Subject: Automatic screw-fastening machine, two stations

We assemble small housings and drive their screws by hand. We want a floor-standing automatic screw-fastening machine with two stations, so that one operator can load one while the other works. We would take 40 machines a year for our plants. It is a mid-priced product: sound, but without luxury.

The housing is 101 mm wide, 178 mm long and 47 mm high. It takes up to six M3 x 10 pan-head cross-recess screws in its top and six in its underside, tightened to 1 N m. On each face they lie in three columns 40 mm apart, the middle one on the centreline, and two rows 120 mm apart, the first 34 mm from one end. Nobody should have to handle the housing between the two faces. Allow 10 kg for housing and inserts at each station.

With both stations at work we need a screw every 3 seconds on average, loading aside. A loaded housing should be at its driving position within 3 seconds.

The operator stands. The housing should rest 800 to 1,050 mm above the floor when loaded, with its middle no more than 400 mm from the machine's front edge.

We rearrange our lines often. The machine must roll through a doorway 1.2 m wide and 2.1 m high, be no longer than 2.5 m, weigh no more than 500 kg, and then stand firm on an uneven floor.

Each place has one 230 V, 16 A single-phase socket and compressed air at 0.6 MPa. The hall is dry and clean.

European machinery safety rules apply. In particular, the operator must not be able to reach the moving driving tools from the loading side.

# The design

**What the housing fixes**

Screws go into both faces, so either the tools come from two sides or the housing turns over. The load cases are 10 kg (98 N) at each station, the thrust on a screw, and a housing hanging upside down while that thrust acts.

**Decisions**

1. **Two shuttles under a fixed bridge.** Each station runs on its own Y axis from the loading table into a hood, so one can be loaded while the other works, once the lanes are guarded.
   - A travelling bridge over fixed nests would move about 40 kg; a loaded shuttle moves about 20 kg. It would also bring the tools out to the operator and tie both stations to one motion.
   - A turntable fits the width, since two 470 mm fixtures end to end sweep about 960 mm, but both stations must then index together.

2. **Two heads, one on each face of the bridge.**
   - Picking takes 2 x 48.5 mm at 200 mm/s (0.5 s), the crossing 2 x 240 mm at 800 mm/s (0.6 s), the deepest approach 2 x 85 mm (0.85 s), and 20 turns at 1,000 rpm 1.2 s. With ramps that is about 3.5 s a screw, so one head misses the 3 s target.
   - Each head has its own screw presenter on the centreline, between the shuttles.
   - The rear head's bit is at y = 1,475 mm. To bring the front screw row there, a shuttle must reach 1,475 + 130 = 1,605 mm, but it stops at 1,595 mm. The front head takes that row at both stations: X travel is ±300 mm and the farthest screw lies at 240 mm. The rear head takes the other row at both, since under the front head the fixture would stand in the hood's opening, from y = 710 to 1,180 mm with the hood's front at 800 mm. The model's cycle still puts one shuttle there and has to be changed. Each head drives 12 of 24 screws: 12 x 3.5 / 24 = 1.75 s on average.

3. **The cradle turns over; the heads stay above.** Heads below as well would double the X and Z axes and fill the space that the shuttles need.
   - A rack-and-pinion air table gives 2.2 N m at 0.6 MPa. The load's middle lies 11.5 mm off the pivot: 98 N x 0.0115 m = 1.1 N m.
   - Thrust in an outer column is up to 53 N of spring plus about 16 N for the weight of driver, slide and shelf, at 40 mm: 2.8 N m. The air table alone would yield, so a sprung plunger locks the cradle in a hardened bush at both ends of the turn.

4. **Clamping from above, driving through the clamp.** A clear acrylic strap with a foam pad presses the housing with an estimated 200 N. Upside down it must hold 98 + 69 = 167 N; corner screws need over 222 N, as the check below shows. Holes in strap, nest and cradle floor let the 8 mm nozzle through.

5. **Heights are stacked from the table.** Table 730, Y module 84, fixture plate 10 and nest 111 put the housing at 935 mm.
   - The cradle's corner sweeps √(80² + 32²) = 86 mm about a pivot at 947 mm, up to 1,033 mm. The raised nozzle stands at 1,040 mm.
   - A held 10 mm screw hangs into that sweep, so heads wait at their presenters while a cradle turns.
   - The nozzle goes down 58 mm to the upper face and 81 mm to the turned one. Z travel is 100 mm.

6. **Screw drives sized by speed.**
   - **Y:** 600 mm/s on a 20 x 40 ball screw is 900 rpm. A 16 x 20 screw would need 1,800 rpm, above its critical speed of roughly 1,100 rpm at this length. The 400 W motor gives 1.27 x 2π x 0.9 / 0.040 = 179 N, or 9 m/s² on 20 kg before friction and the screw's own inertia.
   - **X:** the same motor on a 20 mm lead gives 341 N. It lies folded behind its module on a toothed belt, so the modules stay between the hood walls.
   - **Z:** 200 W on a 10 mm lead gives 361 N, with a power-off brake because the screw can run back.
   - Y runs on two size 15 rails, X and Z on miniature 12 rails, each with four blocks.

7. **A closed box as the bridge's spine.** The bit hangs 270 mm from the middle of the bridge, so thrust twists it. A 70 x 100 x 6 mm box has a torsion constant of 2.7 million mm⁴; an open channel of that wall has about 17,000 mm⁴. The legs stand on the table with dowels.

8. **Sprung heads.** Driver and nozzle ride on separate blocks of one rail. The driver's spring has 1.88 N/mm: compressed 18 mm it gives 34 N, and after 10 mm of float 53 N. So thrust depends on the spring and not on how exactly Z stops.

9. **Aluminium table on a welded steel frame.** The 1,000 x 2,100 x 12 mm plate weighs 68 kg. In steel it would weigh 198 kg and take the estimated 380 kg to 510 kg, over the limit. Its M8 screws float about 2 mm in 12.5 mm holes, because aluminium grows about 0.5 mm more than the frame over 2.1 m and 20 K.

10. **Castors and feet.** Four 250 kg castors roll it. With a tenth more mass than estimated, each carries about 105 kg on a level floor. If the machine rocks on two diagonal castors, each of them carries up to 209 kg, which would overload 150 kg castors; 250 kg is half the 500 kg limit. They are a low pattern, 100 mm high, with 100 x 85 mm plates on 10 mm pads. Once it is in place, M16 feet take the load.

11. **Guarding.** Hood doors are interlocked. A shuttle outside the hood moves only while both green buttons are held. A light curtain crosses the opening: 50 ms at 2 m/s is 100 mm of hand travel, against 121 mm to the driver.

**Making 40 a year**

- Frame and hood: sawn square tube and laser-cut, folded sheet, welded and powder coated. No press tools.
- Module bodies: 129 m of the wide section and 84 m of the slim one a year justify two extrusion dies; the lids and bridge legs are extruded too. Rail seats are milled with their shoulders in one set-up.
- Saddles, bearing plates, fixtures and head parts: milled 6061, dowelled where alignment matters.
- Nest and locators: milled acetal, kind to the housing.
- The fixtures' pins and posts, and the nozzles: turned stainless steel.
- Bought: rails, ball screws, support units, servos, screwdrivers, presenters, air table, plungers, chains, curtain and controls.

**Cables and air**

- Each head has a chain 38 mm wide inside, bending at 70 mm, for two 9 mm cables, a 6 mm tube and two leads. They go down inside the bridge legs.
- Each shuttle has a chain 32 mm wide inside for three air tubes and two leads.
- Three trays under the table keep signals apart from motor cables and air.

**Assembly and service**

1. Weld and coat the frame; fit castors, feet and front doors.
2. Fit the wired backplate, then shim the table flat and screw it down.
3. Build the Y modules on the table, then fixtures and presenters.
4. Build the bridge with both X and Z modules and heads on the bench; lower it onto its dowels.
5. Lower the hood and bolt it down through the front opening.
6. Fit the four lift-out panels with their fans, air unit and earth straps.

Hood doors open to the heads, front doors to the drives; lift-out panels open the rest.

**Check against the brief**

The model lacks the fixed guards round the lanes and the curtain in each lane.

| Target | Verdict |
|---|---|
| Housing, 12 screw places | Met by the two heads together; the rear head misses the front row by 10 mm |
| No handling between faces | Met: the cradle turns the housing over |
| 1 N m | Met: driver rated 1 N m, 2.5 N m peak |
| 10 kg a station | Not yet shown; corner screws may tip a hanging 10 kg load into the foam: the clamp's spare 33 N at 50 mm gives 1.7 N m against 69 N x 40 mm = 2.8 N m. Strap and pad must press with over 222 N, to be tested |
| 3 s a screw | 1.75 s calculated, plus turning and shuttle moves; to be tested |
| In position within 3 s | 1,240 mm at 600 mm/s, the last 85 mm at 450 mm/s or less, about 2.2 s; to be tested |
| Loading height 800 to 1,050 mm, reach 400 mm | Met: 935 mm; 275 mm |
| Doorway 1.2 x 2.1 m, length 2.5 m | Met: about 1,070 mm wide over the mains cord, with its plug hung up; 1,847 mm high; 2,219 mm long with castors trailing |
| Rolling | Met: up to 209 kg on a castor if it rocks on a diagonal pair, against 250 kg |
| 500 kg | 380 kg estimated, perhaps a tenth more; to be weighed |
| Uneven floor | Met for dips of up to about 25 mm: a foot is 125 mm high and, with the castors lifted 1 mm, its nut starts at 88 mm, so 12 mm of thread still hold. A foot 20 mm shorter would cover only 5 mm. Deeper dips need packing |
| 230 V, 16 A; 0.6 MPa | Met: about 1,500 W at work, against 3,680 W; air parts sized at 0.6 MPa |
| Tools out of reach | **Missed.** The curtain's field starts at 1,047 mm, which leaves 317 mm open above the table where the shuttles pass. Before release there must be fixed guards round the lanes, and in each lane a curtain of its own, muted only while a fixture passes and both green buttons are held; the gaps left beside fixture, module and chain have to be worked out |
| European safety rules | Missed until that gap is guarded; then to be assessed |
| Mid price | Not costed; parts, machining and extrusion dies must be priced before release |

Two more weak spots need limits in the controller, neither of which is in the model yet. If the nut only supports the Y screw and does not hold its angle, critical speed at the rear end falls to about 885 rpm, so beyond y = 1,400 mm the controller holds Y to 450 mm/s, which is 675 rpm. And a crash at Z's full 1,083 N would load the driver's single block with 1,083 N x 62 mm = 67 N m, where catalogues allow so short a block about 14 N m, so the controller limits Z's downward push to 150 N; the driver's spring needs 53 N. With about 40 N for the weight of saddle and head, that is 190 N x 62 mm = 12 N m. This limits a steady push, but not the blow of a moving head once the 10 mm of float is used up, which is to be tested.

design.py (build123d, millimetres) builds the pieces and their assembly, and ends with product, the parts list, where each made piece names the folder of its shop programs. Its other words: bodies: what moves as one, the first standing still; joins: how the copies of a body hold; joints: a tree, each at 0 in the pose drawn; stops: copies that meet at the end of a range; couples: gears, screws, belts and cables; springs: their two ends; cables: drawn only; order: each copy with the way it comes from, and how far; show: about six seconds of the product at work; slings: cloth or cord fast to two bodies; carries: the load of its use; yearly: how many are made in a year; spec: the ratings, loads, sizes and flows of such a product; drives: what moves each axis; tools: tool points with their payload. Part 1 of 6:

FILE: design.py
"""Two-station screw-fastening cabinet: two shuttles with turning fixtures under a bridge with a driving head on each face."""
import math
from collections import defaultdict
from contextlib import contextmanager
from functools import cache
from types import SimpleNamespace

from build123d import *


UP, DOWN, LEFT, RIGHT, FRONT, BACK = (0, 0, 1), (0, 0, -1), (-1, 0, 0), (1, 0, 0), (0, -1, 0), (0, 1, 0)
ORIGIN, SIDES, CUT = (0, 0, 0), (-1, 1), Mode.SUBTRACT

# Metric coarse threads: pitch, tap drill, clearance hole (ISO 273), counterbore for ISO 4762
PITCH = {3: 0.5, 4: 0.7, 5: 0.8, 6: 1, 8: 1.25, 12: 1.75, 16: 2}
CORE = {3: 2.5, 4: 3.3, 5: 4.2, 6: 5, 8: 6.8, 12: 10.2, 16: 14}
CLEAR = {3: 3.4, 4: 4.5, 5: 5.5, 6: 6.6, 8: 9}
COUNTERBORE = {3: 6.2, 4: 7.6, 5: 9.5, 6: 11, 8: 14.5}
COUNTERSINK = 2.24  # ISO 10642 head, in thread diameters
PILOT = {2.9: 2.3, 4.2: 3.3}  # for tapping screws in sheet and thin tube
WASHER_M5 = (10, 5.3, 1)  # ISO 7089
LEAD_IN = 0.5
MILL_R = 5.5  # inside corners of milled outlines

# Cabinet
WIDTH, DEPTH, TABLE_Z, TABLE_T = 1000, 2100, 730, 12
HALF = WIDTH / 2
TUBE, TUBE_WALL, TUBE_R = 40, 2, 3
SHEET, SKIN, BUTTON_T = 1.2, 1.5, 2
CASTOR_H, PAD_T = 100, 10
FRAME_Z, FRAME_TOP = CASTOR_H + PAD_T, TABLE_Z - TABLE_T
SILL_Z, LINTEL_Z, INNER = FRAME_Z + TUBE, FRAME_TOP - TUBE, HALF - TUBE
POST_YS = (TUBE / 2, DEPTH / 2, DEPTH - TUBE / 2)
BAY = (DEPTH - 3 * TUBE) / 2
BAY_YS = (TUBE + BAY / 2, DEPTH - TUBE - BAY / 2)
RECESS_X, RECESS_Y = 300, 160
HEADER_Z, HEADER_LAP, BUTTON_WAY = 605, 15, (665, 30)
BACKPLATE_RAIL_Y, CABLE_RAIL_Z = 580, 597
FLOOR_RAIL_Y, SILL_LAP = 390, (45, RECESS_X - 5, 11)  # the floor's tongues on the sill: from, to, deep
CABLE_TRAY, TRAY_XS = (280, 930, 25), (-290, 0, 290)  # signals in the middle one, motor cables and air outside
FLOOR_LAP, EARTH_AT, TABLE_EARTH_AT, HOOD_EARTH_AT = 15, (60, 470), (-200, 750), (835, 790)
BOND_X, BOND_STEP, BOND_EDGE, BOND_IN = 35, 25, 100, 54  # earth studs of a door: from its pivot and edge, and behind its face
CASTOR_PAD = (115, 280)
CASTOR_AT, FOOT_AT, CASTOR_HOLES = (48, 60), (49, 215), (60, 80)  # from the cabinet's corner
CASTOR_WHEEL, CASTOR_TRAIL, CASTOR_PLATE_T, FOOT_LIFT = 75, 36, 4, 22
WELD_NUT_HOLE, WELD_NUT_H, FOOT_NUT_H, FOOT_H = 18.8, 13, 8, 125  # DIN 929 M16; a raised foot ends 3 mm under the floor
TABLE_PAD, TABLE_PAD_HOLE = (40, 80), 65
TABLE_HOLE, TABLE_SINK, TABLE_WASHER = 12.5, (28, 9), (23, 8.4, 4)  # each M8 screw floats 2 mm with its DIN 6340 washer
TABLE_PADS = [(POST_YS[0], 1), (BACKPLATE_RAIL_Y, 1), (POST_YS[1], 1), (POST_YS[2], -1)]  # rail, and the side of it
TAB, TAB_T = 30, 4
PANEL_GAP, PANEL_FLANGE = 2, 15
PANEL_H, PANEL_Z = LINTEL_Z - SILL_Z, (LINTEL_Z + SILL_Z) / 2
POCKET, POCKET_AT = (285, 285, 98), (-268, -97)  # from the panel's middle
REGULATOR_AT, REGULATOR_HOLES, AIR_HOLE = (40, 18), [(-17, 45), (17, 45)], (110, 18, 14)  # from the pocket's middle
FAN_AT, FAN, FAN_T, FAN_BORE, FAN_HOLES, GUARD_T = (410, -88), 120, 25, 115, 105, 2  # 120 mm fan
INTAKE_AT, FILTER_T = (130, -40), 9  # the second fan blows in ahead of the backplate
ISOLATOR_AT, GLAND_AT, SOCKET_AT, PANEL_EARTHS_AT = (250, 205), (250, 125), (400, 215), [(305, 160), (345, 160)]
MAINS, MAINS_PLUG, PLUG_AWAY = 9, (37, 54), (250, 60)  # the cord, its plug, and where that lies from the gland
BUTTON_HOLE, GLAND_HOLE, SOCKET_HOLE = 22.3, 20.4, 16.2  # IEC 60947-5-1, M20, GX16
APRON_D, APRON_Z, APRON_R, APRON_FLAT, APRON_SLOPE = 105, 610, 55, 22, 20
LEDGE, LEDGE_T = 20, 3
APRON_SCREWS = [(x, -11) for x in (-456, -228, 0, 228, 456)]
BUTTONS = [(-200, "Green"), (-100, "Yellow"), (0, "Red"), (100, "Yellow"), (200, "Green")]
STOP_X, BUTTON_ROW = 355, 48  # the row lies so far down the slope
BUTTON_DEEP, STOP_DEEP, ISOLATOR_DEEP = 42, 47, 40  # behind the panel
PENDANT, PENDANT_AT = (135, 75, 24), (399, 117)

# Doors
DOOR_T, DOOR_GAP, DOOR_HEAD_GAP, BUSH_FLANGE_T = 25, 4, 3, 2
DOOR_LIFT = BUSH_FLANGE_T + WASHER_M5[2]  # a door stands on one washer, or on none to three as its welded doorway asks
PIVOT_IN, PIVOT_DEEP, PIVOT_HOLE = 40, 14, 7  # from the jamb and from the face: the heel swings 2 mm clear of the jamb
PIVOT_PIN, PIVOT_BUSH, PIVOT_PLATE, DOOR_PAD_W, DOOR_PAD_T = (4.8, 14), (5, 14, 6), (-27, 15), 22, 6
BOLT_L, BOLT_T, BOLT_D, BOLT_RISE, BOLT_THROW = 50, 0.8, 6, 3.9, 12  # barrel bolt 50 x 22
BOLT_X, BOLT_IN, BOLT_SCREWS = 70, 2.5, [(x, s * 7.5) for x in (-4.4, -45.6) for s in SIDES]  # from the doorway's middle and the door's edge
BOLT_DEEP = SHEET + DOOR_PAD_T + BOLT_RISE
STIFFENER_W, STIFFENER_IN, STIFFENER_SHORT, DOOR_RIB_Y = 34, 22, 5, 312
FRONT_SWING = 98.5  # the leaf meets the side of the recess
STUD_FLANGE, LUG_T = 0.8, 0.8
MAGNET_H, MAGNET_RISE = 6.5, 9
LOCK_AT, LOCK, LOCK_CUT, LOCK_SCREWS, LOCK_SPINDLE = (62, -21), (30, 84, 5), (22, 58), 35, -18  # from the meeting edge and mid-height
TONGUE_L, TONGUE_W, TONGUE_T, TONGUE_SQUARE, TONGUE_WASHER = 76, 22, 5, 8, (15, 5.3, 1.2)
HANDLE_IN, HANDLE_CUT = 58, (22, 94)
PANE_T, PANE_H, WINDOW_H, WINDOW_R, STUD_IN, STUD_ROW = 4, 566, 510, 30, 12, 110
SIDE_PANE_W, REAR_PANE_W, PANE_LAP = 356, 236, 26

# Hood
HOOD_Y, ROOF_Z, ROOF_R = 800, 1625, 25
OPENING_X, OPENING_Z, OPENING_R, REVEAL = 400, 1405, 25, 25
HOOD_TUBE, HOOD_WALL, HOOD_TUBE_R = 30, 1.5, 2.5
HOOD_FOOT_L, HOOD_FOOT_T, HOOD_FOOT_HOLE = 62, 6, 33
DOOR_Z, SIDE_DOOR_Y, REAR_DOOR_X = (817, 1540), (890, 2010), 400
HOOD_POST_X, REAR_POST_Y = HALF - SKIN - HOOD_TUBE / 2, DEPTH - SKIN - HOOD_TUBE / 2
HOOD_POST_YS = (SIDE_DOOR_Y[0] - HOOD_TUBE / 2, SIDE_DOOR_Y[1] + HOOD_TUBE / 2)
HOOD_POSTS = [(s * HOOD_POST_X, y, (-s, 0, 0)) for s in SIDES for y in HOOD_POST_YS] + [(s * (REAR_DOOR_X + HOOD_TUBE / 2), REAR_POST_Y, FRONT) for s in SIDES]
HOOD_SCREWS = [(x + way[0] * HOOD_FOOT_HOLE, y + way[1] * HOOD_FOOT_HOLE) for x, y, way in HOOD_POSTS]
ROOF_RAIL_Z = ROOF_Z - SKIN - HOOD_TUBE / 2
FRONT_DOORS = SimpleNamespace(w=RECESS_X, h=HEADER_Z - SILL_Z, pane=0)
SIDE_DOORS = SimpleNamespace(w=(SIDE_DOOR_Y[1] - SIDE_DOOR_Y[0]) / 2, h=DOOR_Z[1] - DOOR_Z[0], pane=SIDE_PANE_W)
REAR_DOORS = SimpleNamespace(w=REAR_DOOR_X, h=SIDE_DOORS.h, pane=REAR_PANE_W)
NAME_PLATE, NAME_PLATE_AT = (210, 135, 3), (-383, 1528)
CURTAIN, CURTAIN_X, CURTAIN_Z, CURTAIN_CAP, CURTAIN_PLUG = (32, 372, 30), 416, 1227, 14, 34
CURTAIN_SCREWS, CURTAIN_LEAD_Z, CURTAIN_WAY, CURTAIN_LUG = [(x, s * 215) for x in (-8, 8) for s in SIDES], 950, 10, 2
DOOR_SWITCH, DOOR_SWITCH_SCREWS = (70, 45, 12), 25
LAMP_AT = (435, 925)
LIGHT_BAR, LIGHT_SCREWS = (600, 26, 14), 312

# Linear modules, drawn with x across, y along the stroke from the body's free end, z up from its base
RAIL_15 = SimpleNamespace(w=15, h=15, waist=11, pitch=60, every=1, m=4, hole=4.5, head=7.5, sink=5.3, screw=16,
                          top=28, gap=4.3, block=(34, 61.4), steel=39.4, holes=(26, 26), deep=5, name="Guide block 15")  # profile rail 15
RAIL_12 = SimpleNamespace(w=12, h=8, waist=10, pitch=25, every=2, m=3, hole=3.5, head=6, sink=4.5, screw=10,
                          top=13, gap=3, block=(27, 34.7), steel=21.7, holes=(20, 15), deep=3.5, name="Guide block 12")  # miniature rail 12
WIDE = SimpleNamespace(
    name="Wide", short=20, half=67.5, wall=47, wall_t=4, floor=4, seat=8, rail=RAIL_15, rail_x=39, block_y=38, axis=36, sensor_z=28,
    ports=[(s * 62, z) for s in SIDES for z in (6, 36)], ties=[], mount_x=22, mount_m=6, mount_screw=14,
    lid=57, lid_z=65, shoulder=(52, 77), crown=82, lid_t=2.5, tunnel=17, lid_screws=[0], lid_from=0, lid_hole=8, cap=8, journal=15,
    saddle=140, body=56.5, wing=(49, 63), riser=58.5, top=84, boss=(43, 9, 36), tops=[(s * 65, y) for s in SIDES for y in (-50, 50)], top_m=5,
    block_seat=52, screw=20, nut=(39, 38), flange=(62, 41, 62), nut_circle=50, nut_angles=(60, 120, 240, 300), bumper=(33, 53))
SLIM = SimpleNamespace(
    name="Slim", short=10, half=50, wall=32, wall_t=6.5, floor=4.5, seat=7, rail=RAIL_12, rail_x=29.5, block_y=25, axis=38, sensor_z=13,
    ports=[(-43, 5), (0, 5), (43, 5)], ties=[(-46.7, 27.5), (46.7, 27.5)], mount_x=12, mount_m=5, mount_screw=12,
    lid=39, lid_z=46, crown=63, lid_t=2.5, lid_screws=[-27, 27], lid_from=-12, lid_hole=-6, cap=12, journal=-1,
    saddle=90, body=43, wing=(34, 44), riser=43, top=66, boss=(48, 44, 56), tops=[(s * 47.5, y) for s in SIDES for y in (-36, -12, 12, 36)], top_m=4,
    block_seat=37, screw=16, nut=(28, 47), flange=(48, 48, 40), nut_circle=38, nut_angles=(45, 135, 225, 315), bumper=(34, 36))
Y_AXIS = SimpleNamespace(name="Y", size=WIDE, length=1610, lead=40, mounts=range(50, 1600, 300), sensor=148, motor="Servo 400 W")
X_AXIS = SimpleNamespace(name="X", size=SLIM, length=800, lead=20, mounts=(198, 338, 478, 618), sensor=702, motor="Servo 400 W")
Z_AXIS = SimpleNamespace(name="Z", size=SLIM, length=250, lead=10, mounts=(40, 130, 180), sensor=172, motor="Brake servo 200 W")
SADDLE_OUT, BLOCK_SCREW, NUT_FLANGE_T, PORT_DEEP = 4.5, 20, 10, 10
RAIL_SHOULDER = (2.5, 2)  # each rail is pushed against one; both are milled in one set-up
SIDE_GROOVE_Z, LID_BEAD = 13, (40, 79, 0.6)
PLATE_T, PLATE_LIP, SLIM_PLATE_H, PORT_SINK = 22, 8, 68, 5
FIXED_BEARING, FREE_BEARING, FREE_SEAT = (12, 19, 24), (10, 26, 8), 10  # inner rings and collars of the support unit; 6000
SUPPORT_PILOT, SUPPORT_FLANGE, SUPPORT_CIRCLE, SUPPORT_SINK = (36, 17), (54, 44, 10), 44, 4  # FK12 support unit, preloaded as sold
SUPPORT_ROOM, SUPPORT_L = SUPPORT_FLANGE[0] + 1, SUPPORT_PILOT[1] + SUPPORT_FLANGE[2]
JOURNAL_END, DRIVE_END, DRIVE_D, LOCK_NUT_H, NUT_ROOM = 34, 50, 10, 9, 24  # past the body's end
BEARING_BLOCK, BEARING_BLOCK_Z, BEARING_BLOCK_X = (84, 16), 11, 23
MOTOR, MOTOR_PILOT, MOTOR_CIRCLE, MOTOR_SHAFT, MOTOR_FLANGE = 60, 50, 70, (14, 30), 7  # 60 mm servo flange
MOTOR_L, BRAKE_MOTOR_L, MOTOR_PLUG, PLUG_END = 100, 108, (18, 14, 30), 80
MOUNT, MOUNT_BORE, COUPLING, COUPLING_AT, COUPLING_SCREWS = (64, 60), 40, (32, 34), 35, (5, 29)
BELT_CENTRES, PULLEY_D, PULLEY_HUB, PULLEY_L, BELT_W, BELT_T = 72, 37.4, (28, 8), 21, 9, 1.4  # HTD 3M, 40 teeth
MOTOR_PLATE_T, MOTOR_PLATE_END, BELT_COVER_D, COVER_YS = 8, 34, 38, (-18, 18)
BELT_TAKE_UP = 1  # the motor shifts so far each way to tension the belt
SCREW_KEY, MOTOR_KEY, KEY_AT = (3, 12, 1.8), (5, 16, 3), 20  # DIN 6885 A: side, length, depth in the shaft; its middle, past the bearing plate
Z_COVER, Z_COVER_SCREWS = (165, 66), (15, 45)
BUMPER = (14, 25)  # 185 N/mm: it takes 9 J in the 10 mm before the ball nut's screws touch; a loaded shuttle brings 3.6 J
SENSOR_HOLES, SENSOR_LUG = 19, 4
FLAG, FLAG_HOLES, FLAG_RISE, FLAG_TOP = (20, 22, 2), 10, 7, 5
SLOT, SLOT_LIP, SLOT_MOUTH = (3, 6), 1.5, 3.2  # T-slot for M3 nuts
DOWEL, DOWEL_X, DOWEL_TIGHT, DOWEL_SLIP = (6, 16), 65, 5.97, 6.03  # ISO 2338
SMALL_DOWEL, SMALL_TIGHT, SMALL_SLIP, DOWEL_DEEP = (4, 16), 3.98, 4.02, 10  # ISO 2338

# Shuttles
STATION_X, MODULE_Y = 200, 90
SHUTTLE_YS, SHUTTLE_TRAVEL = (775, 740), (245, 1595)
ZONE_SWITCH, ZONE_YS = (36, 46, 21), (1135, 1500)  # one or other sees the fixture plate while the saddle is beyond y = 900
CHAIN_LUGS, CHAIN_PLATE = (20, 38), (46, 3)
Y_CHAIN = SimpleNamespace(w=38, h=20, r=42, x=116, fixed=1080, moving=185, bends=(612, 594))
X_CHAIN = SimpleNamespace(w=44, h=24, r=70, y=-24, fixed=195, moving=-5, bends=(-233, -186))

# Fixture, from the middle of its plate's top
FIXTURE, PLATE, HUB_Z = (190, 470, 10), 12, 123
FRONT_UPRIGHT_Y, REAR_UPRIGHT_Y, UPRIGHT_SCREWS = -198, 120, (-55, 0, 55)
UPRIGHT_DOWELS = (-38, 38)
UPRIGHT_FOOT = [(75, 0), (75, 44, 3), (50, 55, MILL_R)]
UPRIGHT_WINDOW, UPRIGHT_WINDOW_Z = (47, 40, 6), 49
GUSSET_X, GUSSET_T, GUSSET_SCREWS = 70, 10, (15, 50)
GUSSET = [(0, 0), (110, 0), (110, 8), (60, 40, 20), (0, 40)]
PIVOT_BEARING, KEEPER_X = (17, 35, 10), 20.5  # 6003
CRADLE_W, CRADLE_Y, CRADLE_Z, CRADLE_T, RISER_X = 160, (-172, 103), HUB_Z - 32, 10, 10
CRADLE_FRONT_SCREWS, CRADLE_REAR_SCREWS = (-68, -55, 55, 68), (-70, 70)
CRADLE_FRONT_DOWELS, CRADLE_REAR_DOWELS, CRADLE_FRONT_HOLES = (-41, 41), (-62, 62), (-60, 60)
TRUNNION_HEAD, TRUNNION_SPIGOT, TRUNNION_SCREWS, TRUNNION_SINK = (22, 2), 3, 4.2, 4.5
SHIM = (24, 17.1, 2)  # DIN 988
NEST_Z = CRADLE_Z + 2 * CRADLE_T
LOCATOR, LOCATOR_SUNK, LOCATOR_SINK, LOCATORS = (22, 36, 12), 2, 4.5, [(s * 62, y) for s in SIDES for y in (-145, -45, 55)]
REST, REST_Y, REST_SCREWS = (46, 16, 18), 23, (-15, 15)  # the work lies on the nest, between this block and the riser
BAR, BAR_Y, BAR_Z, BAR_SLOT, BAR_POST_Y, BAR_POST_D = (36, 15), (-184, 60), 160, 7, 38, 12
RISER_T, PIN_SCREW_L, PIN_SCREW_Z, PIN_SCREW_HOLE, PIN_SCREW_OUT = 20, 35, 151, 4.1, 9
BAR_PIN_Y, BAR_PIN_D, BAR_PIN_HOLE, BAR_PIN_HEAD, BAR_PIN_IN = CRADLE_Y[0] - PLATE + RISER_T / 2, 7.9, 8.1, (18, 2), 16
BAR_EYE, BAR_PLAY, WASHER_SEAT = 8.8, 0.5, (13, 1)  # with this play the bar tilts 1.7 degrees on its pin, which lifts its rear end 6 mm
WORK_H, CLAMP_PAD, CLAMP_Y = 47, (30, 60, 5), -70  # drawn down onto its post, the bar presses such work with 200 N: pad and bar give 2.7 mm
THUMB_L, THUMB_WASHER, THUMB_TURNS = 30, (12, 4.3, 1), 10  # DIN 464 and ISO 7093, M4, and the turns that free the bar
NOZZLE_WAY, BIT_WAYS = 10, (CLAMP_Y - 60, CLAMP_Y + 60)  # the nozzle reaches the work through the bar
FLIP_WAYS = [(x, y) for x in (-40, 0, 40) for y in BIT_WAYS]  # and, turned over, through floor and nest, 6 mm past its seat
ROTARY, ROTARY_TABLE, ROTARY_CIRCLE, ROTARY_SCREWS, ROTARY_PILOT = (117, 37, 65), (60, 17), 44, 42, 28  # size 20 rotary table
ABSORBER_Z, ROTARY_BOSS = 13, (62, 4)
INDEX_X, INDEX_EAR, INDEX_M, INDEX_BODY = 68, 12, 12, (16, 55)  # a plunger locks the cradle at both ends of its turn
INDEX_PIN, INDEX_STROKE, INDEX_BUSH, INDEX_SEAT = (5.9, 11), 9, (10, 6, 10), 9.98  # DIN 179 bushes

# Bridge, from its middle on the floor; the rear gantry is the front one turned half round
BRIDGE_Y, BEAM_Z, BEAM_END = 1205, 1158, 408
LEG, LEG_X, LEG_CORES, LEG_WAY = (30, 180), 405, (-60, 0, 60), (22, 40, 30)  # cable way: across, along, off the middle
LEG_PORT, LEG_PORT_Z = 9, 1135  # for the lead of the X sensor
LEG_FOOT, LEG_FOOT_SCREWS, LEG_FOOT_DOWELS = (70, 180, 12), (50, 140), [(-25, 0), (25, 0)]
BRIDGE_PLATE_T, BRIDGE_WAIST, BRIDGE_END, BRIDGE_HAUNCH = 8, 84, 62, (314, 52)
BEAM_SCREWS, BEAM_SCREW_Z = [s * x for s in SIDES for x in (325, 348, 371)], 4.8  # they hold each X body down beside the legs
SPINE, SPINE_WALL, SPINE_SCREWS = (510, 70), 6, [(x, s * 20) for x in (-220, -180, 180, 220) for s in SIDES]
HEAD_XS, X_TRAVEL, Z_TRAVEL = (-35, -45), 300, 100
Z_BODY_Z, Z_SADDLE = 1147, 175
CROSS_PLATE, CROSS_SINK = (-54, 178, 12), 4.5  # below and above the X axis, thickness
BRACKET_W, BRACKET_T, BRACKET_SCREWS = 50, 4, [(8, 155), (32, 155)]
PRESENTER, PRESENTER_Z, DISC_D, DISC_Y, DISC_NOTCHES = (128, 200), 915, 36, -67, 33
PRESENTER_BASE, PRESENTER_DECK, PRESENTER_TOP, PRESENTER_STEP, PRESENTER_SCREWS = 16, 73, 133, -22, (100, 170)
PRESENTER_VENTS = [(y, z) for y in (18, 58) for z in range(58, 99, 10)]
PRESENTER_COVER_SCREWS = [(-92, 24), (-92, 65), (-10, 125), (92, 125), (92, 24)]
STAND, STAND_POSTS, STAND_POST_D = (140, 220, 10), (60, 136), 20

# Head, from the middle of the Z saddle's top: x across, y up, z forward
Z_PLATE, Z_PLATE_T, Z_PLATE_SINK = [(22, -182), (22, -92, 10), (SLIM.half + SADDLE_OUT, -92), (SLIM.half + SADDLE_OUT, 50)], 10, 4.5
HEAD_RAIL, HEAD_RAIL_Y, DRIVER_BLOCK_Y, NOZZLE_BLOCK_Y = 130, -117, -85, -155
HEAD_FACE, BIT_Z, HEAD_SEAT = Z_PLATE_T + RAIL_12.top, 91, 7
DRIVER, DRIVER_CAP, DRIVER_SCREWS, DRIVER_PILOT, DRIVER_PLUG = (85, 65, 120), (8, 4), (60, 44), 30, 60
SHELF_Y, SHELF_T, SHELF_SCREWS, SLIDE_W, SLIDE_TOP = -112, 10, 14, 56, -62
SHELF_DOWELS, BLOCK_LIP = 23, (4, 2)  # slide and nozzle arm bear on the same side of their blocks, so that bit and nozzle are in line
FLOAT, SPRING_L, PILLAR_HOLE, NOZZLE_PILLAR_Z = 10, 52, 5.5, 46
FLOAT_SPRING, CUSHION_SPRING = (12, 1.4), (11, 1)  # outside and wire: 34 to 53 N on the driver, 11 to 16 N on the nozzle
SPRING_FREE, SPRING_COILS = 70, 15
FLOAT_PILLAR_Z, LEDGE_Y = HEAD_FACE + PLATE / 2, SHELF_Y - SHELF_T - SPRING_L
SPRING_BLOCK, SPRING_BLOCK_SCREWS, SPRING_BLOCK_SINK = (34, 28), 11, 6
ARM_W, NOZZLE_Y, HOLDER_T = RAIL_12.block[0], -242, 11
NOZZLE_SPIGOT, NOZZLE_HEX, NOZZLE_TUBE, NOZZLE_BORE, NOZZLE_MOUTH, SEAL_SEAT = (12, 8), (17, 14), (8, 26), 5.1, (5.8, 2), (6.5, 1.9)
BIT, CHUCK_L, CHUCK_D, CHUCK_BORE, CHUCK_SCREW = (4, 150), 48, 22, 15, 24
EJECTOR, EJECTOR_AT, EJECTOR_SCREWS = (18, 120, 20), (33, 5), (10, 35)
BIT_REACH = SPINE[1] / 2 + 2 * SLIM.top + CROSS_PLATE[2] + BIT_Z  # from the bridge's middle
PRESENTER_Y = DISC_NOTCHES / 2 - DISC_Y - BIT_REACH  # the presented screw lies under the bit

# Ways for cables through the table: x, y, diameter
MOTOR_WAY, CHAIN_WAY, SENSOR_WAY, PRESENTER_WAY = (STATION_X, 1950, 24), (STATION_X + Y_CHAIN.x, 1175, 30), (-107, 231, 9), (0, BRIDGE_Y, 24)
HOOD_WAY, ZONE_WAY = (420, HOOD_Y + 42, 24), (84, ZONE_YS[1] + 50, SENSOR_WAY[2])

# Backplate, from its middle: x to the right, y up
BACKPLATE, BACKPLATE_NOTCH, BACKPLATE_TABS = (900, 520, 2), (800, 60), 430
BACKPLATE_Y = BACKPLATE_RAIL_Y - 15
EAR, EAR_T = 7, 2
UNITS = {"Servo drive": ((45, 160, 130), [(x, 60) for x in (-350, -290, -230, 230, 290, 350)]),
         "Driver controller": ((60, 160, 130), [(-150, 60), (150, 60)]),
         "Motion controller": ((190, 110, 40), [(0, 60)]),
         "Valve manifold": ((148, 90, 60), [(-325, -165)]),
         "Dump valve": ((40, 85, 40), [(-415, 60)]),
         "Power supply": ((159, 97, 30), [(-25, -165)]),
         "Mains filter": ((50, 85, 40), [(415, 60)])}
VALVE_XS = {"pivot": (-60, -36), "index": (-12, 12), "ejector": (60, 36)}
DIN_RAIL, DIN_AT, DIN_SCREWS = (360, 35, 7.5), (245, -165), 170  # EN 60715 top hat rail
DIN_UNITS = {"Safety relay": ((67.5, 100, 110), [-125]), "Terminal block": ((70, 50, 42), [-50]), "Contactor": ((45, 78, 86), [15, 65]), "Breaker": ((36, 82, 70), [120])}
DUCT, DUCT_Y, DUCT_WALL, DUCT_SCREWS = (880, 40, 60), -60, 1.5, (-432, -200, 200, 432)
EARTH_BAR, EARTH_BAR_Y, EARTH_BAR_SCREWS, EARTH_WAYS = (200, 10, 7), -17, 93, range(-80, 81, 10)
BOARD, BOARD_AT, BOARD_HOLES, STANDOFF = (136, 70, 1.6), (-178, -165), (126, 60), 10
BOARD_PLUGS = {"supply": (-48, -28), "inputs": (22, -28), "coils": (8, 27)}


# ---------------------------------------------------------------- features

def grid(dx, dy):
    """Four points about the origin."""
    return [(a * dx / 2, b * dy / 2) for a in SIDES for b in SIDES]


def ring(d, angles):
    """Points on a bolt circle."""
    return [(d / 2 * math.cos(math.radians(a)), d / 2 * math.sin(math.radians(a))) for a in angles]


MOTOR_HOLES = ring(MOTOR_CIRCLE, range(45, 360, 90))
ROTARY_HOLES = ring(ROTARY_CIRCLE, range(0, 360, 45))
SUPPORT_HOLES = ring(SUPPORT_CIRCLE, range(45, 360, 90))
MOUNT_DOWELS = ring(64, (30, 150))


def facing(point, out, x=None):
    """The place at a point whose z points out."""
    return Plane(point, x_dir=x, z_dir=out).location


def span(x, y, z, mode=Mode.ADD):
    """A box between limits; a single number is a width about the middle."""
    limits = [sorted(s) if isinstance(s, tuple) else (-s / 2, s / 2) for s in (x, y, z)]
    with Locations(tuple(low for low, _ in limits)):
        Box(*(high - low for low, high in limits), align=Align.MIN, mode=mode)


def bosses(points, out, d, height):
    with Locations(*(facing(p, out) for p in points)):
        Cylinder(d / 2, height, align=(Align.CENTER, Align.CENTER, Align.MIN))


def holes(points, out, d, depth):
    """Holes into the face that looks out."""
    with Locations(*(facing(p, out) for p in points)):
        Cylinder(d / 2, depth, align=(Align.CENTER, Align.CENTER, Align.MAX), mode=CUT)


def sunk(points, out, small, large):
    with Locations(*(facing(p, out) for p in points)):
        Cone(small / 2, large / 2, (large - small) / 2, align=(Align.CENTER, Align.CENTER, Align.MAX), mode=CUT)


def tapped(points, out, m, depth):
    """Blind threads, drilled four pitches deeper."""
    holes(points, out, m, depth)
    holes(points, out, CORE[m], depth + 4 * PITCH[m])


def counterbored(points, out, m, sink, depth):
    holes(points, out, CLEAR[m], depth)
    holes(points, out, COUNTERBORE[m], sink)


def countersunk(points, out, m, depth):
    holes(points, out, CLEAR[m], depth)
    sunk(points, out, CLEAR[m], COUNTERSINK * m)


def seat(point, out, d, depth):
    """An H7 bore with its lead-in."""
    holes([point], out, d, depth)
    sunk([point], out, d, d + 2 * LEAD_IN)


def reamed(points, out, d, depth=DOWEL_DEEP):
    """Dowel holes."""
    holes(points, out, d, depth)
    sunk(points, out, d, d + 0.6)


def mirrored(points):
    """The right half of an outline, from the bottom up, and its mirror image."""
    return [*points, *((-p[0], *p[1:]) for p in reversed(points) if p[0])]


def outline(points):
    """A sketch through corners (x, y) or (x, y, radius)."""
    with BuildSketch() as sketch:
        Polygon(*(p[:2] for p in points), align=None)
        for x, y, r in (p for p in points if len(p) == 3):
            fillet(sketch.vertices().sort_by_distance((x, y, 0))[0], r)
    return sketch.sketch


def rounded(w, h, r, at=(0, 0)):
    with BuildSketch() as sketch:
        with Locations(at):
            RectangleRounded(w, h, r)
    return sketch.sketch


def hexagon(flats):
    return outline(ring(flats / math.cos(math.pi / 6), range(30, 390, 60)))


def octagon(w, h, corner):
    return outline(mirrored([(w / 2 - corner, -h / 2), (w / 2, corner - h / 2), (w / 2, h / 2 - corner), (w / 2 - corner, h / 2)]))


def along_x(sketch, start, end, mode=Mode.ADD):
    """Extrudes a sketch drawn in y and z."""
    extrude(Plane.YZ.offset(start) * sketch, end - start, dir=RIGHT, mode=mode)


def along_y(sketch, start, end, mode=Mode.ADD):
    """Extrudes a sketch drawn in x and z."""
    extrude(Plane.XZ.offset(-start) * sketch, end - start, dir=BACK, mode=mode)


def along_z(sketch, start, end, mode=Mode.ADD):
    extrude(Plane.XY.offset(start) * sketch, end - start, dir=UP, mode=mode)


def turned(profile):
    """Revolves corners (radius, z) about z, closed along the axis."""
    revolve(Plane.XZ * outline([(0, profile[0][1]), *profile, (0, profile[-1][1])]), Axis.Z)


def strip(points, t, r):
    """The section of a bent sheet: the metal lies left of the points, r is the inside radius."""
    corners = [Vector(p) for p in points]
    lefts = [Vector(UP).cross((b - a).normalized()) for a, b in zip(corners, corners[1:])]
    near, far = [], []
    for p, a, b in zip(corners, [lefts[0], *lefts], [*lefts, lefts[-1]]):
        q, turn = p + (a + b) * (t / (1 + a.dot(b))), a.cross(b).Z
        radii = ((), ()) if abs(turn) < 1e-6 else ((r,), (r + t,)) if turn < 0 else ((r + t,), (r,))
        near.append((p.X, p.Y, *radii[0]))
        far.append((q.X, q.Y, *radii[1]))
    return outline(near + far[::-1])


def tray(w, h, depth, t, short=0):
    """A sheet on z = 0 with four edges folded up at a radius of t; the flanges stop short of the corners."""
    span(w - 4 * t, h - 4 * t, (0, t))
    for size, other, along in ((w, h, along_y), (h, w, along_x)):
        end = other / 2 - 2 * t - 0.5 - short
        along(strip([(-size / 2, depth), (-size / 2, 0), (size / 2, 0), (size / 2, depth)], t, t), -end, end)


def square_tube(length, size=TUBE, wall=TUBE_WALL, r=TUBE_R):
    """Square tube along z, about the origin."""
    along_z(rounded(size, size, r), -length / 2, length / 2)
    along_z(rounded(size - 2 * wall, size - 2 * wall, r - wall), -length / 2, length / 2, CUT)


def at_z(points, z, offset=(0, 0)):
    return [(x + offset[0], y + offset[1], z) for x, y in points]


def at_y(points, y, rise=0):
    return [(x, y, z + rise) for x, z in points]


# ---------------------------------------------------------------- frame and panels

def frame_tube(length, mitre=False, doors=None):
    with BuildPart() as tube:
        square_tube(length)
        if mitre:
            along_y(outline([(-TUBE / 2, length / 2 - TUBE), (TUBE / 2, length / 2), (-TUBE / 2, length / 2)]), -TUBE, TUBE, CUT)
        if doors:
            holes([(PIVOT_DEEP - TUBE / 2, TUBE / 2, s * (doors.w - PIVOT_IN)) for s in SIDES], BACK, PIVOT_HOLE, TUBE)
    return tube.part


def make_frame_post():
    return frame_tube(FRAME_TOP - FRAME_Z)


def make_side_rail():
    return frame_tube(BAY)


def make_cross_rail():
    return frame_tube(2 * INNER)


def make_door_rail():
    return frame_tube(2 * INNER, doors=FRONT_DOORS)


def make_door_sill():
    with BuildPart() as sill:
        add(make_door_rail())
        holes([(BOLT_DEEP - TUBE / 2, TUBE / 2, -BOLT_X)], BACK, BOLT_D + 2, TUBE_WALL)
    return sill.part


def make_door_jamb():
    return frame_tube(FRONT_DOORS.h)


def make_toe_rail():
    return frame_tube(INNER - RECESS_X, mitre=True)


def make_return_rail():
    return frame_tube(RECESS_Y, mitre=True)


def make_upper_return():
    return frame_tube(RECESS_Y)


def make_header_plate():
    with BuildPart() as plate:
        span(2 * INNER, (HEADER_Z + TUBE - HEADER_LAP - FRAME_TOP, -1), (0, SHEET))
        holes([(0, BUTTON_WAY[0] - FRAME_TOP, SHEET)], UP, BUTTON_WAY[1], SHEET)
    return plate.part


def make_castor_pad():
    with BuildPart() as pad:
        span((0, CASTOR_PAD[0]), (0, CASTOR_PAD[1]), PAD_T)
        fillet(pad.edges().filter_by(Axis.Z), TUBE_R)
        holes(at_z(grid(*CASTOR_HOLES), PAD_T / 2, CASTOR_AT), UP, 8, PAD_T)
        holes([(*FOOT_AT, PAD_T / 2)], UP, WELD_NUT_HOLE, PAD_T)
    return pad.part


def make_table_pad():
    with BuildPart() as pad:
        span(TABLE_PAD[0], (0, TABLE_PAD[1]), (0, PAD_T))
        holes([(0, TABLE_PAD_HOLE, PAD_T)], UP, 8, PAD_T)
    return pad.part


def make_tab():
    with BuildPart() as tab:
        span(TAB, TAB, (0, TAB_T))
        holes([(0, 0, TAB_T)], UP, 4, TAB_T)
    return tab.part


def make_floor():
    front = RECESS_Y + TUBE - DEPTH / 2
    with BuildPart() as floor:
        span(2 * INNER - 2, (front, DEPTH / 2 - TUBE + FLOOR_LAP), (0, SHEET))
        for s in SIDES:  # onto the sill, and round the backplate's tabs
            span((s * SILL_LAP[0], s * SILL_LAP[1]), (front - SILL_LAP[2], front), (0, SHEET))
            span((s * (BACKPLATE_TABS - TAB), s * INNER), (BACKPLATE_Y - 4 - DEPTH / 2, BACKPLATE_RAIL_Y - DEPTH / 2), (0, SHEET), CUT)
    return floor.part


def make_cable_tray():
    w, length, h = CABLE_TRAY
    with BuildPart() as channel:
        along_y(strip([(-w / 2, h), (-w / 2, 0), (w / 2, 0), (w / 2, h)], SHEET, SHEET), -length / 2, length / 2)
    return channel.part


def panel_screws(width):
    return grid(width - TAB, PANEL_H - TAB)


def panel(width, fan=None, bores=()):
    """A side or rear panel: its face on z = 0, z inward."""
    with BuildPart() as sheet:
        tray(width - 2 * PANEL_GAP, PANEL_H - 2 * PANEL_GAP, PANEL_FLANGE, SHEET, TAB)
        holes(at_z(panel_screws(width), SHEET), UP, CLEAR[5], SHEET)
        if fan:
            holes([(*fan, SHEET)], UP, FAN_BORE, SHEET)
            holes(at_z(grid(FAN_HOLES, FAN_HOLES), SHEET, fan), UP, CLEAR[4], SHEET)
        for at, d in bores:
            holes([(*at, SHEET)], UP, d, SHEET)
    return sheet.part


def make_air_panel():
    with BuildPart() as sheet:
        add(panel(BAY))
        along_z(rounded(*POCKET[:2], 1, POCKET_AT), 0, SHEET, CUT)
    return sheet.part


def make_fan_panel():
    return panel(BAY, FAN_AT)


def make_mains_panel():
    return panel(BAY, bores=[(ISOLATOR_AT, BUTTON_HOLE), (GLAND_AT, GLAND_HOLE)])


def make_socket_panel():
    return panel(BAY, INTAKE_AT, [(SOCKET_AT, SOCKET_HOLE)])


def make_rear_panel():
    return panel(2 * INNER)


def make_air_pocket():
    with BuildPart() as pocket:
        tray(POCKET[0] + 2 * SHEET, POCKET[1] + 2 * SHEET, POCKET[2], SHEET)
        holes(at_z(REGULATOR_HOLES, SHEET, (-REGULATOR_AT[0], REGULATOR_AT[1])), UP, CLEAR[4], SHEET)
        holes([(-AIR_HOLE[0], AIR_HOLE[1], SHEET)], UP, AIR_HOLE[2], SHEET)
    return pocket.part


def make_pedestal_cover():
    w = INNER - RECESS_X
    with BuildPart() as cover:
        along_z(strip([(PANEL_FLANGE, RECESS_Y), (0, RECESS_Y), (0, 0), (w, 0), (w, PANEL_FLANGE)], SHEET, SHEET), -PANEL_H / 2, PANEL_H / 2)
    return cover.part


def table_threads():
    """Thread size and places of all that is screwed onto the table."""
    return {4: [(s * (STATION_X + Y_CHAIN.x), Y_CHAIN.fixed + y) for s in SIDES for y in CHAIN_LUGS] + [TABLE_EARTH_AT],
            6: [(s * STATION_X + k * WIDE.mount_x, MODULE_Y + y) for s in SIDES for k in SIDES for y in Y_AXIS.mounts],
            8: [(s * LEG_X + x, BRIDGE_Y + y) for s in SIDES for x, y in grid(*LEG_FOOT_SCREWS)] + HOOD_SCREWS}


TABLE_SCREWS = [(s * STATION_X, y + k * (TUBE / 2 + TABLE_PAD_HOLE)) for y, k in TABLE_PADS for s in SIDES]
STAND_SCREWS = [(x, BRIDGE_Y + s * PRESENTER_Y + y) for s in SIDES for x, y in grid(*STAND_POSTS)]
TABLE_WAYS = {"Table grommet": [PRESENTER_WAY] + [(s * x, y, d) for x, y, d in (MOTOR_WAY, HOOD_WAY) for s in SIDES],
              "Chain grommet": [(s * CHAIN_WAY[0], *CHAIN_WAY[1:]) for s in SIDES],
              "Sensor grommet": [(s * STATION_X + x, y, d) for x, y, d in (SENSOR_WAY, ZONE_WAY) for s in SIDES]}
BRIDGE_DOWELS = [(s * LEG_X + x, BRIDGE_Y + y) for s in SIDES for x, y in LEG_FOOT_DOWELS]


def leg_ways(x, y, t, wider=0):
    """Openings in line with a bridge leg's two cable ways."""
    for s in SIDES:
        along_z(rounded(LEG_WAY[0] + wider, LEG_WAY[1], MILL_R, (x, y + s * LEG_WAY[2])), 0, t, CUT)


def make_table_plate():
    with BuildPart() as table:
        span(WIDTH, (0, DEPTH), (0, TABLE_T))
        holes(at_z(TABLE_SCREWS, TABLE_T), UP, TABLE_HOLE, TABLE_T)
        holes(at_z(TABLE_SCREWS, TABLE_T), UP, *TABLE_SINK)
        holes(at_z(BRIDGE_DOWELS, TABLE_T), UP, DOWEL_TIGHT, TABLE_T)
        for m, points in table_threads().items():
            holes(at_z(points, TABLE_T), UP, m, TABLE_T)
        holes(at_z(STAND_SCREWS, TABLE_T), UP, CLEAR[8], TABLE_T)
        for ways in TABLE_WAYS.values():
            for x, y, d in ways:
                holes([(x, y, TABLE_T)], UP, d, TABLE_T)
        for s in SIDES:
            leg_ways(s * LEG_X, BRIDGE_Y, TABLE_T)
    return table.part


def slope(run):
    """y and z of the button panel's top, so far in front of the table's edge."""
    return -run, -max(run - APRON_FLAT, 0) * math.tan(math.radians(APRON_SLOPE))


SLOPE = Plane((0, -APRON_FLAT, 0)).rotated((APRON_SLOPE, 0, 0))
SLOPE_L = (APRON_D - APRON_FLAT) / math.cos(math.radians(APRON_SLOPE))


def make_button_panel():
    with BuildPart() as sheet:
        along_x(strip([slope(0), slope(APRON_FLAT), slope(APRON_D)], BUTTON_T, BUTTON_T), -HALF, HALF)
        with BuildSketch(SLOPE):
            with Locations((0, -SLOPE_L)):
                Rectangle(WIDTH + 2, 2 * APRON_R)
            RectangleRounded(WIDTH, 2 * SLOPE_L, APRON_R, mode=CUT)
            with Locations(*((x, -BUTTON_ROW) for x, _ in BUTTONS), (STOP_X, -BUTTON_ROW)):
                Circle(BUTTON_HOLE / 2)
        extrude(amount=2 * BUTTON_T, both=True, mode=CUT)
        holes(at_z(APRON_SCREWS, 0), UP, CLEAR[3], BUTTON_T)
    return sheet.part


def make_apron_skirt():
    drop = BUTTON_T / math.cos(math.radians(APRON_SLOPE))
    with BuildPart() as band:
        along_z(strip([(-HALF, 0), (-HALF, -APRON_D), (HALF, -APRON_D), (HALF, 0)], SHEET, APRON_R - SHEET), APRON_Z - TABLE_Z, 0)
        top = [(y, z - drop) for y, z in map(slope, (-1, APRON_FLAT, APRON_D + 1))]
        along_x(outline([*top, (top[-1][0], 1), (1, 1)]), -WIDTH, WIDTH, CUT)
    with BuildPart() as skirt:  # the band's outer faces, with square edges
        thicken([f for f in band.faces() if abs(f.normal_at().Z) < 0.01 and f.normal_at().dot(f.center()) > 1], -SHEET)
    return skirt.part


def make_apron_bottom():
    with BuildPart() as bottom:
        along_z(outline(mirrored([(HALF - SHEET, SHEET - APRON_D, APRON_R - SHEET), (HALF - SHEET, 0)])), 0, SHEET)
    return bottom.part


def make_apron_ledge():
    with BuildPart() as ledge:
        span(WIDTH - 2 * SHEET, (0, LEDGE), (0, LEDGE_T))
        span(WIDTH - 2 * SHEET, (0, LEDGE_T), (0, LEDGE))
        holes([(x, -y, 0) for x, y in APRON_SCREWS], DOWN, 3, LEDGE_T)
    return ledge.part


BACKPLATE_SCREWS = grid(2 * BACKPLATE_TABS, PANEL_H - TAB)


def ears(size):
    return [(0, s * (size[1] / 2 + EAR)) for s in SIDES]


def make_backplate():
    w, h, t = BACKPLATE
    with BuildPart() as plate:
        span(w, h, (-t, 0))
        along_z(rounded(BACKPLATE_NOTCH[0], 2 * BACKPLATE_NOTCH[1], 10, (0, h / 2)), -t, 0, CUT)
        holes(at_z(BACKPLATE_SCREWS, 0), UP, CLEAR[5], t)
        holes([p for size, places in UNITS.values() for at in places for p in at_z(ears(size), 0, at)], UP, PILOT[4.2], t)
        holes(at_z([(s * DIN_SCREWS, 0) for s in SIDES], 0, DIN_AT), UP, PILOT[4.2], t)
        holes(at_z(grid(*BOARD_HOLES), 0, BOARD_AT), UP, CLEAR[3], t)
        holes([(x, DUCT_Y, 0) for x in DUCT_SCREWS], UP, PILOT[4.2], t)
        holes([(s * EARTH_BAR_SCREWS, EARTH_BAR_Y, 0) for s in SIDES], UP, CLEAR[4], t)
    return plate.part


def make_interface_board():
    with BuildPart() as board:
        span(*BOARD[:2], (0, BOARD[2]))
        holes(at_z(grid(*BOARD_HOLES), BOARD[2]), UP, 3.2, BOARD[2])
    return board.part


# ---------------------------------------------------------------- doors: the face on z = 0, z inward, the hinge toward -x

def leaf(doors):
    """Width and height of one leaf."""
    return doors.w - 1.5 * DOOR_GAP, doors.h - DOOR_LIFT - DOOR_HEAD_GAP


def pivot_x(doors):
    return PIVOT_IN - DOOR_GAP - leaf(doors)[0] / 2


def pane_studs(doors):
    x, y = doors.pane / 2 - STUD_IN, PANE_H / 2 - STUD_IN
    return grid(2 * x, 2 * STUD_ROW) + (grid(2 * (x - PANE_LAP), 2 * y) if doors is SIDE_DOORS else [(0, -y), (0, y)])


def door(doors):
    w, h = leaf(doors)
    with BuildPart() as sheet:
        tray(w, h, DOOR_T, SHEET)
        holes([(pivot_x(doors), h / 2, PIVOT_DEEP)], BACK, CLEAR[6], h)
        if doors.pane:
            along_z(rounded(doors.pane - 2 * PANE_LAP, WINDOW_H, WINDOW_R), 0, SHEET, CUT)
            along_z(rounded(*HANDLE_CUT, 1, (w / 2 - HANDLE_IN, 0)), 0, SHEET, CUT)
    return sheet.part


BOLT_AT = ((leaf(FRONT_DOORS)[0] + DOOR_GAP) / 2 - BOLT_X, leaf(FRONT_DOORS)[1] / 2)


def make_front_door():
    with BuildPart() as sheet:
        add(door(FRONT_DOORS))
        holes([(*BOLT_AT, BOLT_DEEP)], BACK, BOLT_D + 1, SHEET)
    return sheet.part


def make_pivot_plate():
    with BuildPart() as plate:
        span(PIVOT_PLATE, DOOR_PAD_W, (0, DOOR_PAD_T))
        holes([ORIGIN], DOWN, 6, DOOR_PAD_T)
    return plate.part


def make_bolt_pad():
    with BuildPart() as pad:
        span((-BOLT_L, 0), DOOR_PAD_W + 4, (0, DOOR_PAD_T))
        holes(at_z(BOLT_SCREWS, 0), DOWN, 3, DOOR_PAD_T)
    return pad.part


def make_lock_door():
    at = (leaf(FRONT_DOORS)[0] / 2 - LOCK_AT[0], LOCK_AT[1])
    with BuildPart() as sheet:
        add(door(FRONT_DOORS))
        along_z(rounded(*LOCK_CUT, 10, at), 0, SHEET, CUT)
        holes(at_z([(0, s * LOCK_SCREWS) for s in SIDES], SHEET, at), UP, CLEAR[3], SHEET)
    return sheet.part


def make_side_door():
    return door(SIDE_DOORS)


def make_rear_door():
    return door(REAR_DOORS)


def stiffener(length):
    w, end = STIFFENER_W / 2, length / 2
    with BuildPart() as channel:
        along_y(strip([(-w, DOOR_T - SHEET), (-w, 0), (w, 0), (w, DOOR_T - SHEET)], SHEET, SHEET), -end, end)
    return channel.part


def make_short_stiffener():
    return stiffener(leaf(FRONT_DOORS)[1] - 2 * STIFFENER_SHORT)


def make_long_stiffener():
    return stiffener(leaf(SIDE_DOORS)[1] - 2 * STIFFENER_SHORT)


def rib_length(doors):
    """A rib lies above and below each pane, from its far edge to the upright stiffener."""
    return (doors.pane + leaf(doors)[0] - STIFFENER_W) / 2 - STIFFENER_IN - 1


def make_side_door_rib():
    return stiffener(rib_length(SIDE_DOORS))


def make_rear_door_rib():
    return stiffener(rib_length(REAR_DOORS))

def pane(doors):
    with BuildPart() as sheet:
        along_z(rounded(doors.pane, PANE_H, WINDOW_R), 0, PANE_T)
        holes(at_z(pane_studs(doors), PANE_T), UP, CLEAR[5], PANE_T)
    return sheet.part


def make_side_pane():
    return pane(SIDE_DOORS)


def make_rear_pane():
    return pane(REAR_DOORS)


def make_lock_tongue():
    with BuildPart() as tongue:
        along_z(rounded(TONGUE_L + TONGUE_W / 2, TONGUE_W, 6, (TONGUE_L / 2 - TONGUE_W / 4, 0)), 0, TONGUE_T)
        span(TONGUE_SQUARE + 0.3, TONGUE_SQUARE + 0.3, (0, TONGUE_T), CUT)
    return tongue.part


# ---------------------------------------------------------------- hood

def hood_tube(length, doors=None):
    with BuildPart() as tube:
        square_tube(length, HOOD_TUBE, HOOD_WALL, HOOD_TUBE_R)
        if doors:
            holes([(PIVOT_DEEP - SKIN - HOOD_TUBE / 2, HOOD_TUBE / 2, s * (doors.w - PIVOT_IN)) for s in SIDES], BACK, PIVOT_HOLE, HOOD_TUBE)
            holes([(HOOD_TUBE / 2, 0, s * DOOR_SWITCH_SCREWS) for s in SIDES], RIGHT, PILOT[2.9], HOOD_WALL)
    return tube.part


HOOD_POST_L = ROOF_RAIL_Z - HOOD_TUBE / 2 - TABLE_Z - HOOD_FOOT_T
HOOD_H, HOOD_D = ROOF_Z - TABLE_Z, DEPTH - HOOD_Y


def make_hood_post():
    return hood_tube(HOOD_POST_L)


def make_roof_rail():
    return hood_tube(WIDTH - 2 * SKIN)


def make_light_rail():
    with BuildPart() as rail:
        add(make_roof_rail())
        holes([(0, -HOOD_TUBE / 2, s * LIGHT_SCREWS) for s in SIDES], FRONT, PILOT[2.9], HOOD_WALL)
    return rail.part


def make_side_door_rail():
    return hood_tube(2 * SIDE_DOORS.w, SIDE_DOORS)


def make_rear_door_rail():
    return hood_tube(2 * REAR_DOORS.w, REAR_DOORS)


def make_hood_foot():
    with BuildPart() as foot:
        span((-HOOD_TUBE / 2, HOOD_FOOT_L - HOOD_TUBE / 2), HOOD_TUBE, (0, HOOD_FOOT_T))
        holes([(HOOD_FOOT_HOLE, 0, HOOD_FOOT_T), (0, 0, HOOD_FOOT_T)], UP, CLEAR[8], HOOD_FOOT_T)  # the second vents the post
    return foot.part


def make_side_skin():
    with BuildPart() as skin:
        along_z(outline([(0, 0), (HOOD_D, 0), (HOOD_D, HOOD_H), (0, HOOD_H, ROOF_R)]), 0, SKIN)
        span(tuple(y - HOOD_Y for y in SIDE_DOOR_Y), tuple(z - TABLE_Z for z in DOOR_Z), (0, SKIN), CUT)
    return skin.part


def make_rear_skin():
    with BuildPart() as skin:
        span(WIDTH - 2 * SKIN, (0, HOOD_H), (0, SKIN))
        span(2 * REAR_DOOR_X, tuple(z - TABLE_Z for z in DOOR_Z), (0, SKIN), CUT)
    return skin.part


def make_roof():
    with BuildPart() as roof:
        span(WIDTH - 2 * SKIN, (0, DEPTH - SKIN - HOOD_POST_YS[0]), (0, SKIN))
        holes([(LAMP_AT[0], LAMP_AT[1] - HOOD_POST_YS[0], SKIN)], UP, BUTTON_HOLE, SKIN)
    return roof.part


def make_fascia():
    with BuildPart() as fascia:
        along_x(strip([(HOOD_POST_YS[0] - HOOD_Y, HOOD_H), (0, HOOD_H), (0, 0)], SKIN, ROOF_R - SKIN), SKIN - HALF, HALF - SKIN)
        along_y(rounded(2 * OPENING_X, 2 * (OPENING_Z - TABLE_Z), OPENING_R), 0, SKIN, CUT)
        for s in SIDES:
            holes([(s * CURTAIN_X + x, 0, CURTAIN_Z - TABLE_Z + z) for x, z in CURTAIN_SCREWS], FRONT, CLEAR[3], SKIN)
            holes([(s * CURTAIN_X, 0, CURTAIN_LEAD_Z - TABLE_Z)], FRONT, CURTAIN_WAY, SKIN)
    return fascia.part


def make_reveal():
    top = OPENING_Z - TABLE_Z
    with BuildPart() as reveal:
        along_y(strip([(-OPENING_X, 0), (-OPENING_X, top), (OPENING_X, top), (OPENING_X, 0)], SKIN, OPENING_R), 0, REVEAL)
    return reveal.part


def make_name_plate():
    with BuildPart() as plate:
        along_z(rounded(*NAME_PLATE[:2], 2), 0, NAME_PLATE[2])
    return plate.part


# ---------------------------------------------------------------- linear modules

def rail_holes(rail, length):
    """Along a rail, from its middle."""
    count = int((length - 12) // rail.pitch) + 1
    return [(k - (count - 1) / 2) * rail.pitch for k in range(count)]


def rail_screws(axis):
    m = axis.size
    return [(s * m.rail_x, axis.length / 2 + y) for s in SIDES for y in rail_holes(m.rail, axis.length - 2 * m.short)[::m.rail.every]]


def mount_screws(axis):
    return [(s * axis.size.mount_x, y) for s in SIDES for y in axis.mounts]


def sensor_screws(axis, x):
    return [(x, axis.sensor + s * SENSOR_HOLES / 2, axis.size.sensor_z) for s in SIDES]


def body_section(m):
    """The extruded channel: floor, rail seats with their shoulders, screw bosses and walls."""
    inner, datum, top = m.half - m.wall_t, m.rail_x - m.rail.w / 2, m.seat + RAIL_SHOULDER[1]
    shoulder = [(datum, m.seat), (datum, top), (datum - RAIL_SHOULDER[0], top, 0.5), (datum - RAIL_SHOULDER[0], m.floor, 1)]

    def groove(z):
        return [(m.half, z - 1), (m.half - 1, z), (m.half, z + 1)]

    if m is WIDE:
        lip, z, boss, edge = m.half - SLOT_LIP, m.sensor_z, m.body + 1, datum + m.rail.w + 1.5
        slot = [(m.half, -SLOT_MOUTH / 2), (lip, -SLOT_MOUTH / 2), (lip, -SLOT[1] / 2), (lip - SLOT[0], -SLOT[1] / 2)]
        wall = [*groove(SIDE_GROOVE_Z), *((x, z + dz) for x, dz in slot), *((x, z - dz) for x, dz in reversed(slot)), (m.half, m.wall, 1), (inner, m.wall, 1), (inner, 41, 1), (boss, 41, 1),
                (boss, 31, 1), (boss + 2, 22, 1), (inner, 21, 1), (inner, 11, 1), (boss, 11, 1), (boss, m.floor, 1), (edge, m.floor, 1), (edge, m.seat)]
        middle = []
    else:
        wall = [*groove(22), (m.half, m.wall, 1), (inner, m.wall, 1), (inner, 9.5), (37.5, 9.5, 1), (37.5, m.seat)]
        middle = [(4.5, m.floor, 1), (4.5, 9.5, 2)]
    return outline(mirrored([(m.half, 0, 0.5), *wall, *shoulder, *middle]))


def end_dowels(m):
    """They put the bearing plate in line with the rails."""
    return [(s * m.rail_x, m.seat / 2) for s in SIDES]


def module_body(axis):
    m = axis.size
    with BuildPart() as body:
        along_y(body_section(m), 0, axis.length)
        holes(at_z(rail_screws(axis), m.seat), UP, m.rail.m, m.seat)
        holes(at_z(mount_screws(axis), m.floor), UP, CLEAR[m.mount_m], m.floor)
        tapped(at_y(m.ports, 0), FRONT, 4, PORT_DEEP)
        tapped(at_y(m.ports, axis.length), BACK, 4, PORT_DEEP)
        reamed(at_y(end_dowels(m), axis.length), BACK, SMALL_SLIP)
        if m is SLIM:
            tapped(at_y(m.ties, axis.length), BACK, 3, PORT_DEEP)
            holes(sensor_screws(axis, -m.half), LEFT, 3, m.wall_t)
        if axis is X_AXIS:
            tapped([(-m.half, BEAM_END - x, BEAM_SCREW_Z) for x in BEAM_SCREWS], LEFT, 5, 8.4)
    return body.part


def make_y_body():
    return module_body(Y_AXIS)


def make_x_body():
    return module_body(X_AXIS)


def make_z_body():
    return module_body(Z_AXIS)


def crowned(points, crown):
    """A symmetric outline closed by an arc over its top."""
    with BuildSketch() as sketch:
        with BuildLine():
            Polyline(*((-x, z) for x, z in reversed(points)), *points)
            ThreePointArc(points[-1], (0, crown), (-points[-1][0], points[-1][1]))
        make_face()
    return sketch.sketch


LID_REST = [(WIDE.tunnel - 7, WIDE.lid_z, MILL_R), (WIDE.tunnel - 7, WIDE.crown - WIDE.lid_t, 2)]  # under the wide lid's cells and up into its tunnel


def end_section(m, inset):
    """The module's outline, or with an inset what fits under the lid."""
    if m is WIDE:
        side = [(m.half, 0), (m.half, m.wall - 4)]
        return outline(mirrored([*side, (m.lid - 3, m.lid_z), *LID_REST])) if inset else crowned([*side, m.shoulder], m.crown)
    return outline(mirrored([(m.half, 0), (m.half, m.wall), (m.lid - 3, m.lid_z - 3, MILL_R), (m.lid - 3, m.crown - inset if inset else SLIM_PLATE_H, 3)]))


def module_lid(axis):
    m, t, end = axis.size, axis.size.lid_t, axis.length + PLATE_LIP - 0.3
    with BuildPart() as lid:
        if m is WIDE:
            along_y(crowned([(m.lid, m.lid_z), m.shoulder], m.crown), m.lid_from, end)
            along_y(rounded(2 * m.tunnel, m.lid_z, 1, (0, m.crown - t - m.lid_z / 2)), m.lid_from, end, CUT)  # the ball nut's flange passes here
            cell = [(m.tunnel + 2, m.lid_z + 2), (m.lid - 3, m.lid_z + 2), (m.shoulder[0] - 1.5, m.shoulder[1] - 1.7), (m.tunnel + 2, m.crown - 2.7)]
            bosses([(s * LID_BEAD[0], m.lid_from, LID_BEAD[1]) for s in SIDES], BACK, 2 * LID_BEAD[2], end - m.lid_from)
            for s in SIDES:  # two closed cells keep the sag under 1 mm
                along_y(outline([(s * x, z, 1) for x, z in cell[::s]]), m.lid_from, end, CUT)
        else:
            along_y(strip([(m.lid, m.lid_z), (m.lid, m.crown), (-m.lid, m.crown), (-m.lid, m.lid_z)], t, 1.5), m.lid_from, end)
        holes(at_z(lid_screws(axis), m.crown), UP, CLEAR[3], 2 * t)
    return lid.part


def lid_screws(axis):
    return [(x, y) for x in axis.size.lid_screws for y in (axis.size.lid_hole, axis.length + PLATE_LIP / 2)]


def make_y_lid():
    return module_lid(Y_AXIS)


def make_x_lid():
    return module_lid(X_AXIS)


def make_z_lid():
    return module_lid(Z_AXIS)


def make_wide_cap():
    m = WIDE
    with BuildPart() as cap:
        along_y(end_section(m, 0), -m.cap, 0)
        counterbored(at_y(m.ports, -m.cap), FRONT, 4, PORT_SINK, m.cap)
        counterbored([(s * BEARING_BLOCK_X, -m.cap, m.axis) for s in SIDES], FRONT, 6, PORT_SINK, m.cap)
    return cap.part
